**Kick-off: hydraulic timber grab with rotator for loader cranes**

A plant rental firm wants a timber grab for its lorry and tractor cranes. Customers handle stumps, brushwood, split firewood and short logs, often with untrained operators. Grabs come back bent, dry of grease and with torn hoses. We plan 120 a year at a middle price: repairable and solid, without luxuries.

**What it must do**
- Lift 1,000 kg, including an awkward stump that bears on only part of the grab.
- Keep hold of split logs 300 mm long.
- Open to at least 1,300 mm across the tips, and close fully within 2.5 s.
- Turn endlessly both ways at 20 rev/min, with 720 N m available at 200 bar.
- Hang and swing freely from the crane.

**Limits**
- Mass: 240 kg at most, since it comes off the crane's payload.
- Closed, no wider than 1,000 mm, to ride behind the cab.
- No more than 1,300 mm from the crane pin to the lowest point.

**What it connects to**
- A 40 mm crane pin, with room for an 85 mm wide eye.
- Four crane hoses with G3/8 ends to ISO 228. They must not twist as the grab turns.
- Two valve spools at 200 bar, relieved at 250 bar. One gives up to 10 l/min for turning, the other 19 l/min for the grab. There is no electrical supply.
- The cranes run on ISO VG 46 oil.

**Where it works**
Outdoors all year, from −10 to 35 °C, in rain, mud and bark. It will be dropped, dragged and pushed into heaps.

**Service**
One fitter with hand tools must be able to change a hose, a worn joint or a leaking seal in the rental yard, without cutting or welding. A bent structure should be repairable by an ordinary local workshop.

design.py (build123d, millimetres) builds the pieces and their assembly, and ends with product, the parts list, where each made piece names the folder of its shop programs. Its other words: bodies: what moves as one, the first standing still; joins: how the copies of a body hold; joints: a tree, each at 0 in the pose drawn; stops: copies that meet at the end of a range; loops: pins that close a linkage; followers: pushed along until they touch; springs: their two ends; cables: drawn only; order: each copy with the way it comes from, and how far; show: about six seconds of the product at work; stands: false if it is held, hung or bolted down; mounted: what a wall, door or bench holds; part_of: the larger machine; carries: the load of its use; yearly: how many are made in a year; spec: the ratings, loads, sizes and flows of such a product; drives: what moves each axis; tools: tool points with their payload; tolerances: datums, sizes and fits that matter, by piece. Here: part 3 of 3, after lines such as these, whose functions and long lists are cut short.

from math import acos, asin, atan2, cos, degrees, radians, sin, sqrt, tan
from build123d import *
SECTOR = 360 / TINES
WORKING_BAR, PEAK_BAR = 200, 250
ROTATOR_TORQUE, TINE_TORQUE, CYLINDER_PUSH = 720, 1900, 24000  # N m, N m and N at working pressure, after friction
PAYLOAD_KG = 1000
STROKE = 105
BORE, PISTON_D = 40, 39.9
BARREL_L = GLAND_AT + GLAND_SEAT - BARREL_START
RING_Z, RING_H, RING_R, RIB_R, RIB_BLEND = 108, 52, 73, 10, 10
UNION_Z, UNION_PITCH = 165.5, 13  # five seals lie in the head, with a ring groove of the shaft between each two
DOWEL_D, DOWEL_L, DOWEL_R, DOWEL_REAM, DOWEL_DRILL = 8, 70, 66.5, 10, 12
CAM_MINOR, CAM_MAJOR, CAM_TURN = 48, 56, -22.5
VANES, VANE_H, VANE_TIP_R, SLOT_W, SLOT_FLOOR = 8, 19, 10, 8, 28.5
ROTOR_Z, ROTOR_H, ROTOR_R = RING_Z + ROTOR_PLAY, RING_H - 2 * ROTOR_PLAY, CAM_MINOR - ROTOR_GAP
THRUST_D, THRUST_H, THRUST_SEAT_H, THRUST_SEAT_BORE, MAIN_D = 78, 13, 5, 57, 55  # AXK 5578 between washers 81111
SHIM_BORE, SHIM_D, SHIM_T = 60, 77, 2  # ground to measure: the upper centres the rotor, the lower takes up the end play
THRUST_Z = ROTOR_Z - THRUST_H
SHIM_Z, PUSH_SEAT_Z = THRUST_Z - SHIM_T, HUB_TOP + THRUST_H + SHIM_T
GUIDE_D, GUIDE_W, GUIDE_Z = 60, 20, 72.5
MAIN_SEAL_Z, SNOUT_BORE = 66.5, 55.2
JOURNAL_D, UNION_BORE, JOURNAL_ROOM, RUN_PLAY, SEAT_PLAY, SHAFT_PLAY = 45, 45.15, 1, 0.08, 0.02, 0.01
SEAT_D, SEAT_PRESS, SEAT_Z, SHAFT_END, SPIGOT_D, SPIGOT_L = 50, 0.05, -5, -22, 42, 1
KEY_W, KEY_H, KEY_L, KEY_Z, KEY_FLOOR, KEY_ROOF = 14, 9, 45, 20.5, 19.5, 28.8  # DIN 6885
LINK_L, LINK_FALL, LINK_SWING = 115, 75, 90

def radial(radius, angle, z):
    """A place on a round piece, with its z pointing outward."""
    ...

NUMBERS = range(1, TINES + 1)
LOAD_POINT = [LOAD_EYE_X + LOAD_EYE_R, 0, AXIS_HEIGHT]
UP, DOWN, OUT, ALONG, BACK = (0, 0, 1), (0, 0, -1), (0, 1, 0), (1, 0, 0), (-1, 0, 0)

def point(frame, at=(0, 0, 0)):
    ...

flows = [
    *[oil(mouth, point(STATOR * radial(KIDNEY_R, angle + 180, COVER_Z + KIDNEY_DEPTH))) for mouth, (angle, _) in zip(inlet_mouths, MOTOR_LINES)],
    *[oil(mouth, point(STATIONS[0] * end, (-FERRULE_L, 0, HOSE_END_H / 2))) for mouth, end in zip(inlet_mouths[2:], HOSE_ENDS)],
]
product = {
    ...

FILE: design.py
    "show": [
        {"move": {"swing": LINK_FALL}, "seconds": 0.7},
        {"move": {f"rod {n}": -STROKE for n in NUMBERS}, "seconds": 2},
        {"move": {"rotate": 2 * SECTOR}, "seconds": 1.5},
        {"move": {f"rod {n}": 0 for n in NUMBERS}, "seconds": 2},
    ],
    "carries": [{"on": [f"Tine belly-{n}" for n in NUMBERS], "newtons": 9.81 * PAYLOAD_KG, "way": list(ALONG)}],
    "tolerances": {
        "Rotor shaft": {"general": "ISO 2768-mK", "datums": [point(radial((MAIN_D + THRUST_D) / 4, CAM_TURN, ROTOR_Z)), [MAIN_D / 2, 0, THRUST_Z]],
                        "features": [{"at": point(radial(THRUST_D / 2, CAM_TURN, ROTOR_Z + ROTOR_H)), "place": 0.005},
                                     {"at": [MAIN_D / 2, 0, MAIN_SEAL_Z], "size": "js6", "ra": 0.2},
                                     {"at": [JOURNAL_D / 2, 0, UNION_Z], "size": "js6", "ra": 0.2},
                                     {"at": [SEAT_D / 2, 0, KEY_Z], "size": "js6"},
                                     {"at": [SLOT_FLOOR, 0, RING_Z + RING_H / 2], "place": 0.1, "ra": 0.8}]},
        "Cam ring": {"general": "ISO 2768-mK", "datums": [point(radial(DOWEL_R, -CAM_TURN, 0))],
                     "features": [{"at": point(radial(DOWEL_R, -CAM_TURN, RING_H)), "place": 0.005}]},
        "Flange hub": {"general": "ISO 2768-mK", "features": [{"at": [SEAT_D / 2, 0, KEY_Z], "size": "JS7"}]},
        "Bearing housing": {"general": "ISO 2768-mK", "datums": [[CAM_MINOR, 0, RING_Z], [GUIDE_D / 2, 0, GUIDE_Z + GUIDE_W / 2]],
                            "features": [{"at": [(SHIM_BORE + SHIM_D) / 4, 0, z], "place": 0.02} for z in (SHIM_Z, PUSH_SEAT_Z)]},
        "Barrel": {"general": "ISO 2768-mK", "features": [{"at": [BORE / 2, 0, BARREL_L / 2], "size": "H8", "ra": 0.4}]},
    },
    "spec": {
        "grams": 218000,
        "use": "outdoor, vehicle",
        "mates": [["Rotator head-1", "G3/8"]],
        "flows": flows,
        "work": [{"drive": "rod 1", "by": "fluid", "out": "tine 1", "travel": 60, "newtons": 1000 * TINE_TORQUE, "rated": CYLINDER_PUSH}],
        "loads": [*[{"in": f"Barrel-{n}", "bar": WORKING_BAR} for n in NUMBERS],
                  {"joint": "rotate", "newton_metres": ROTATOR_TORQUE},
                  {"on": "Load eye-1", "newtons": 9.81 * PAYLOAD_KG, "way": list(ALONG), "at": LOAD_POINT}],
    },
}
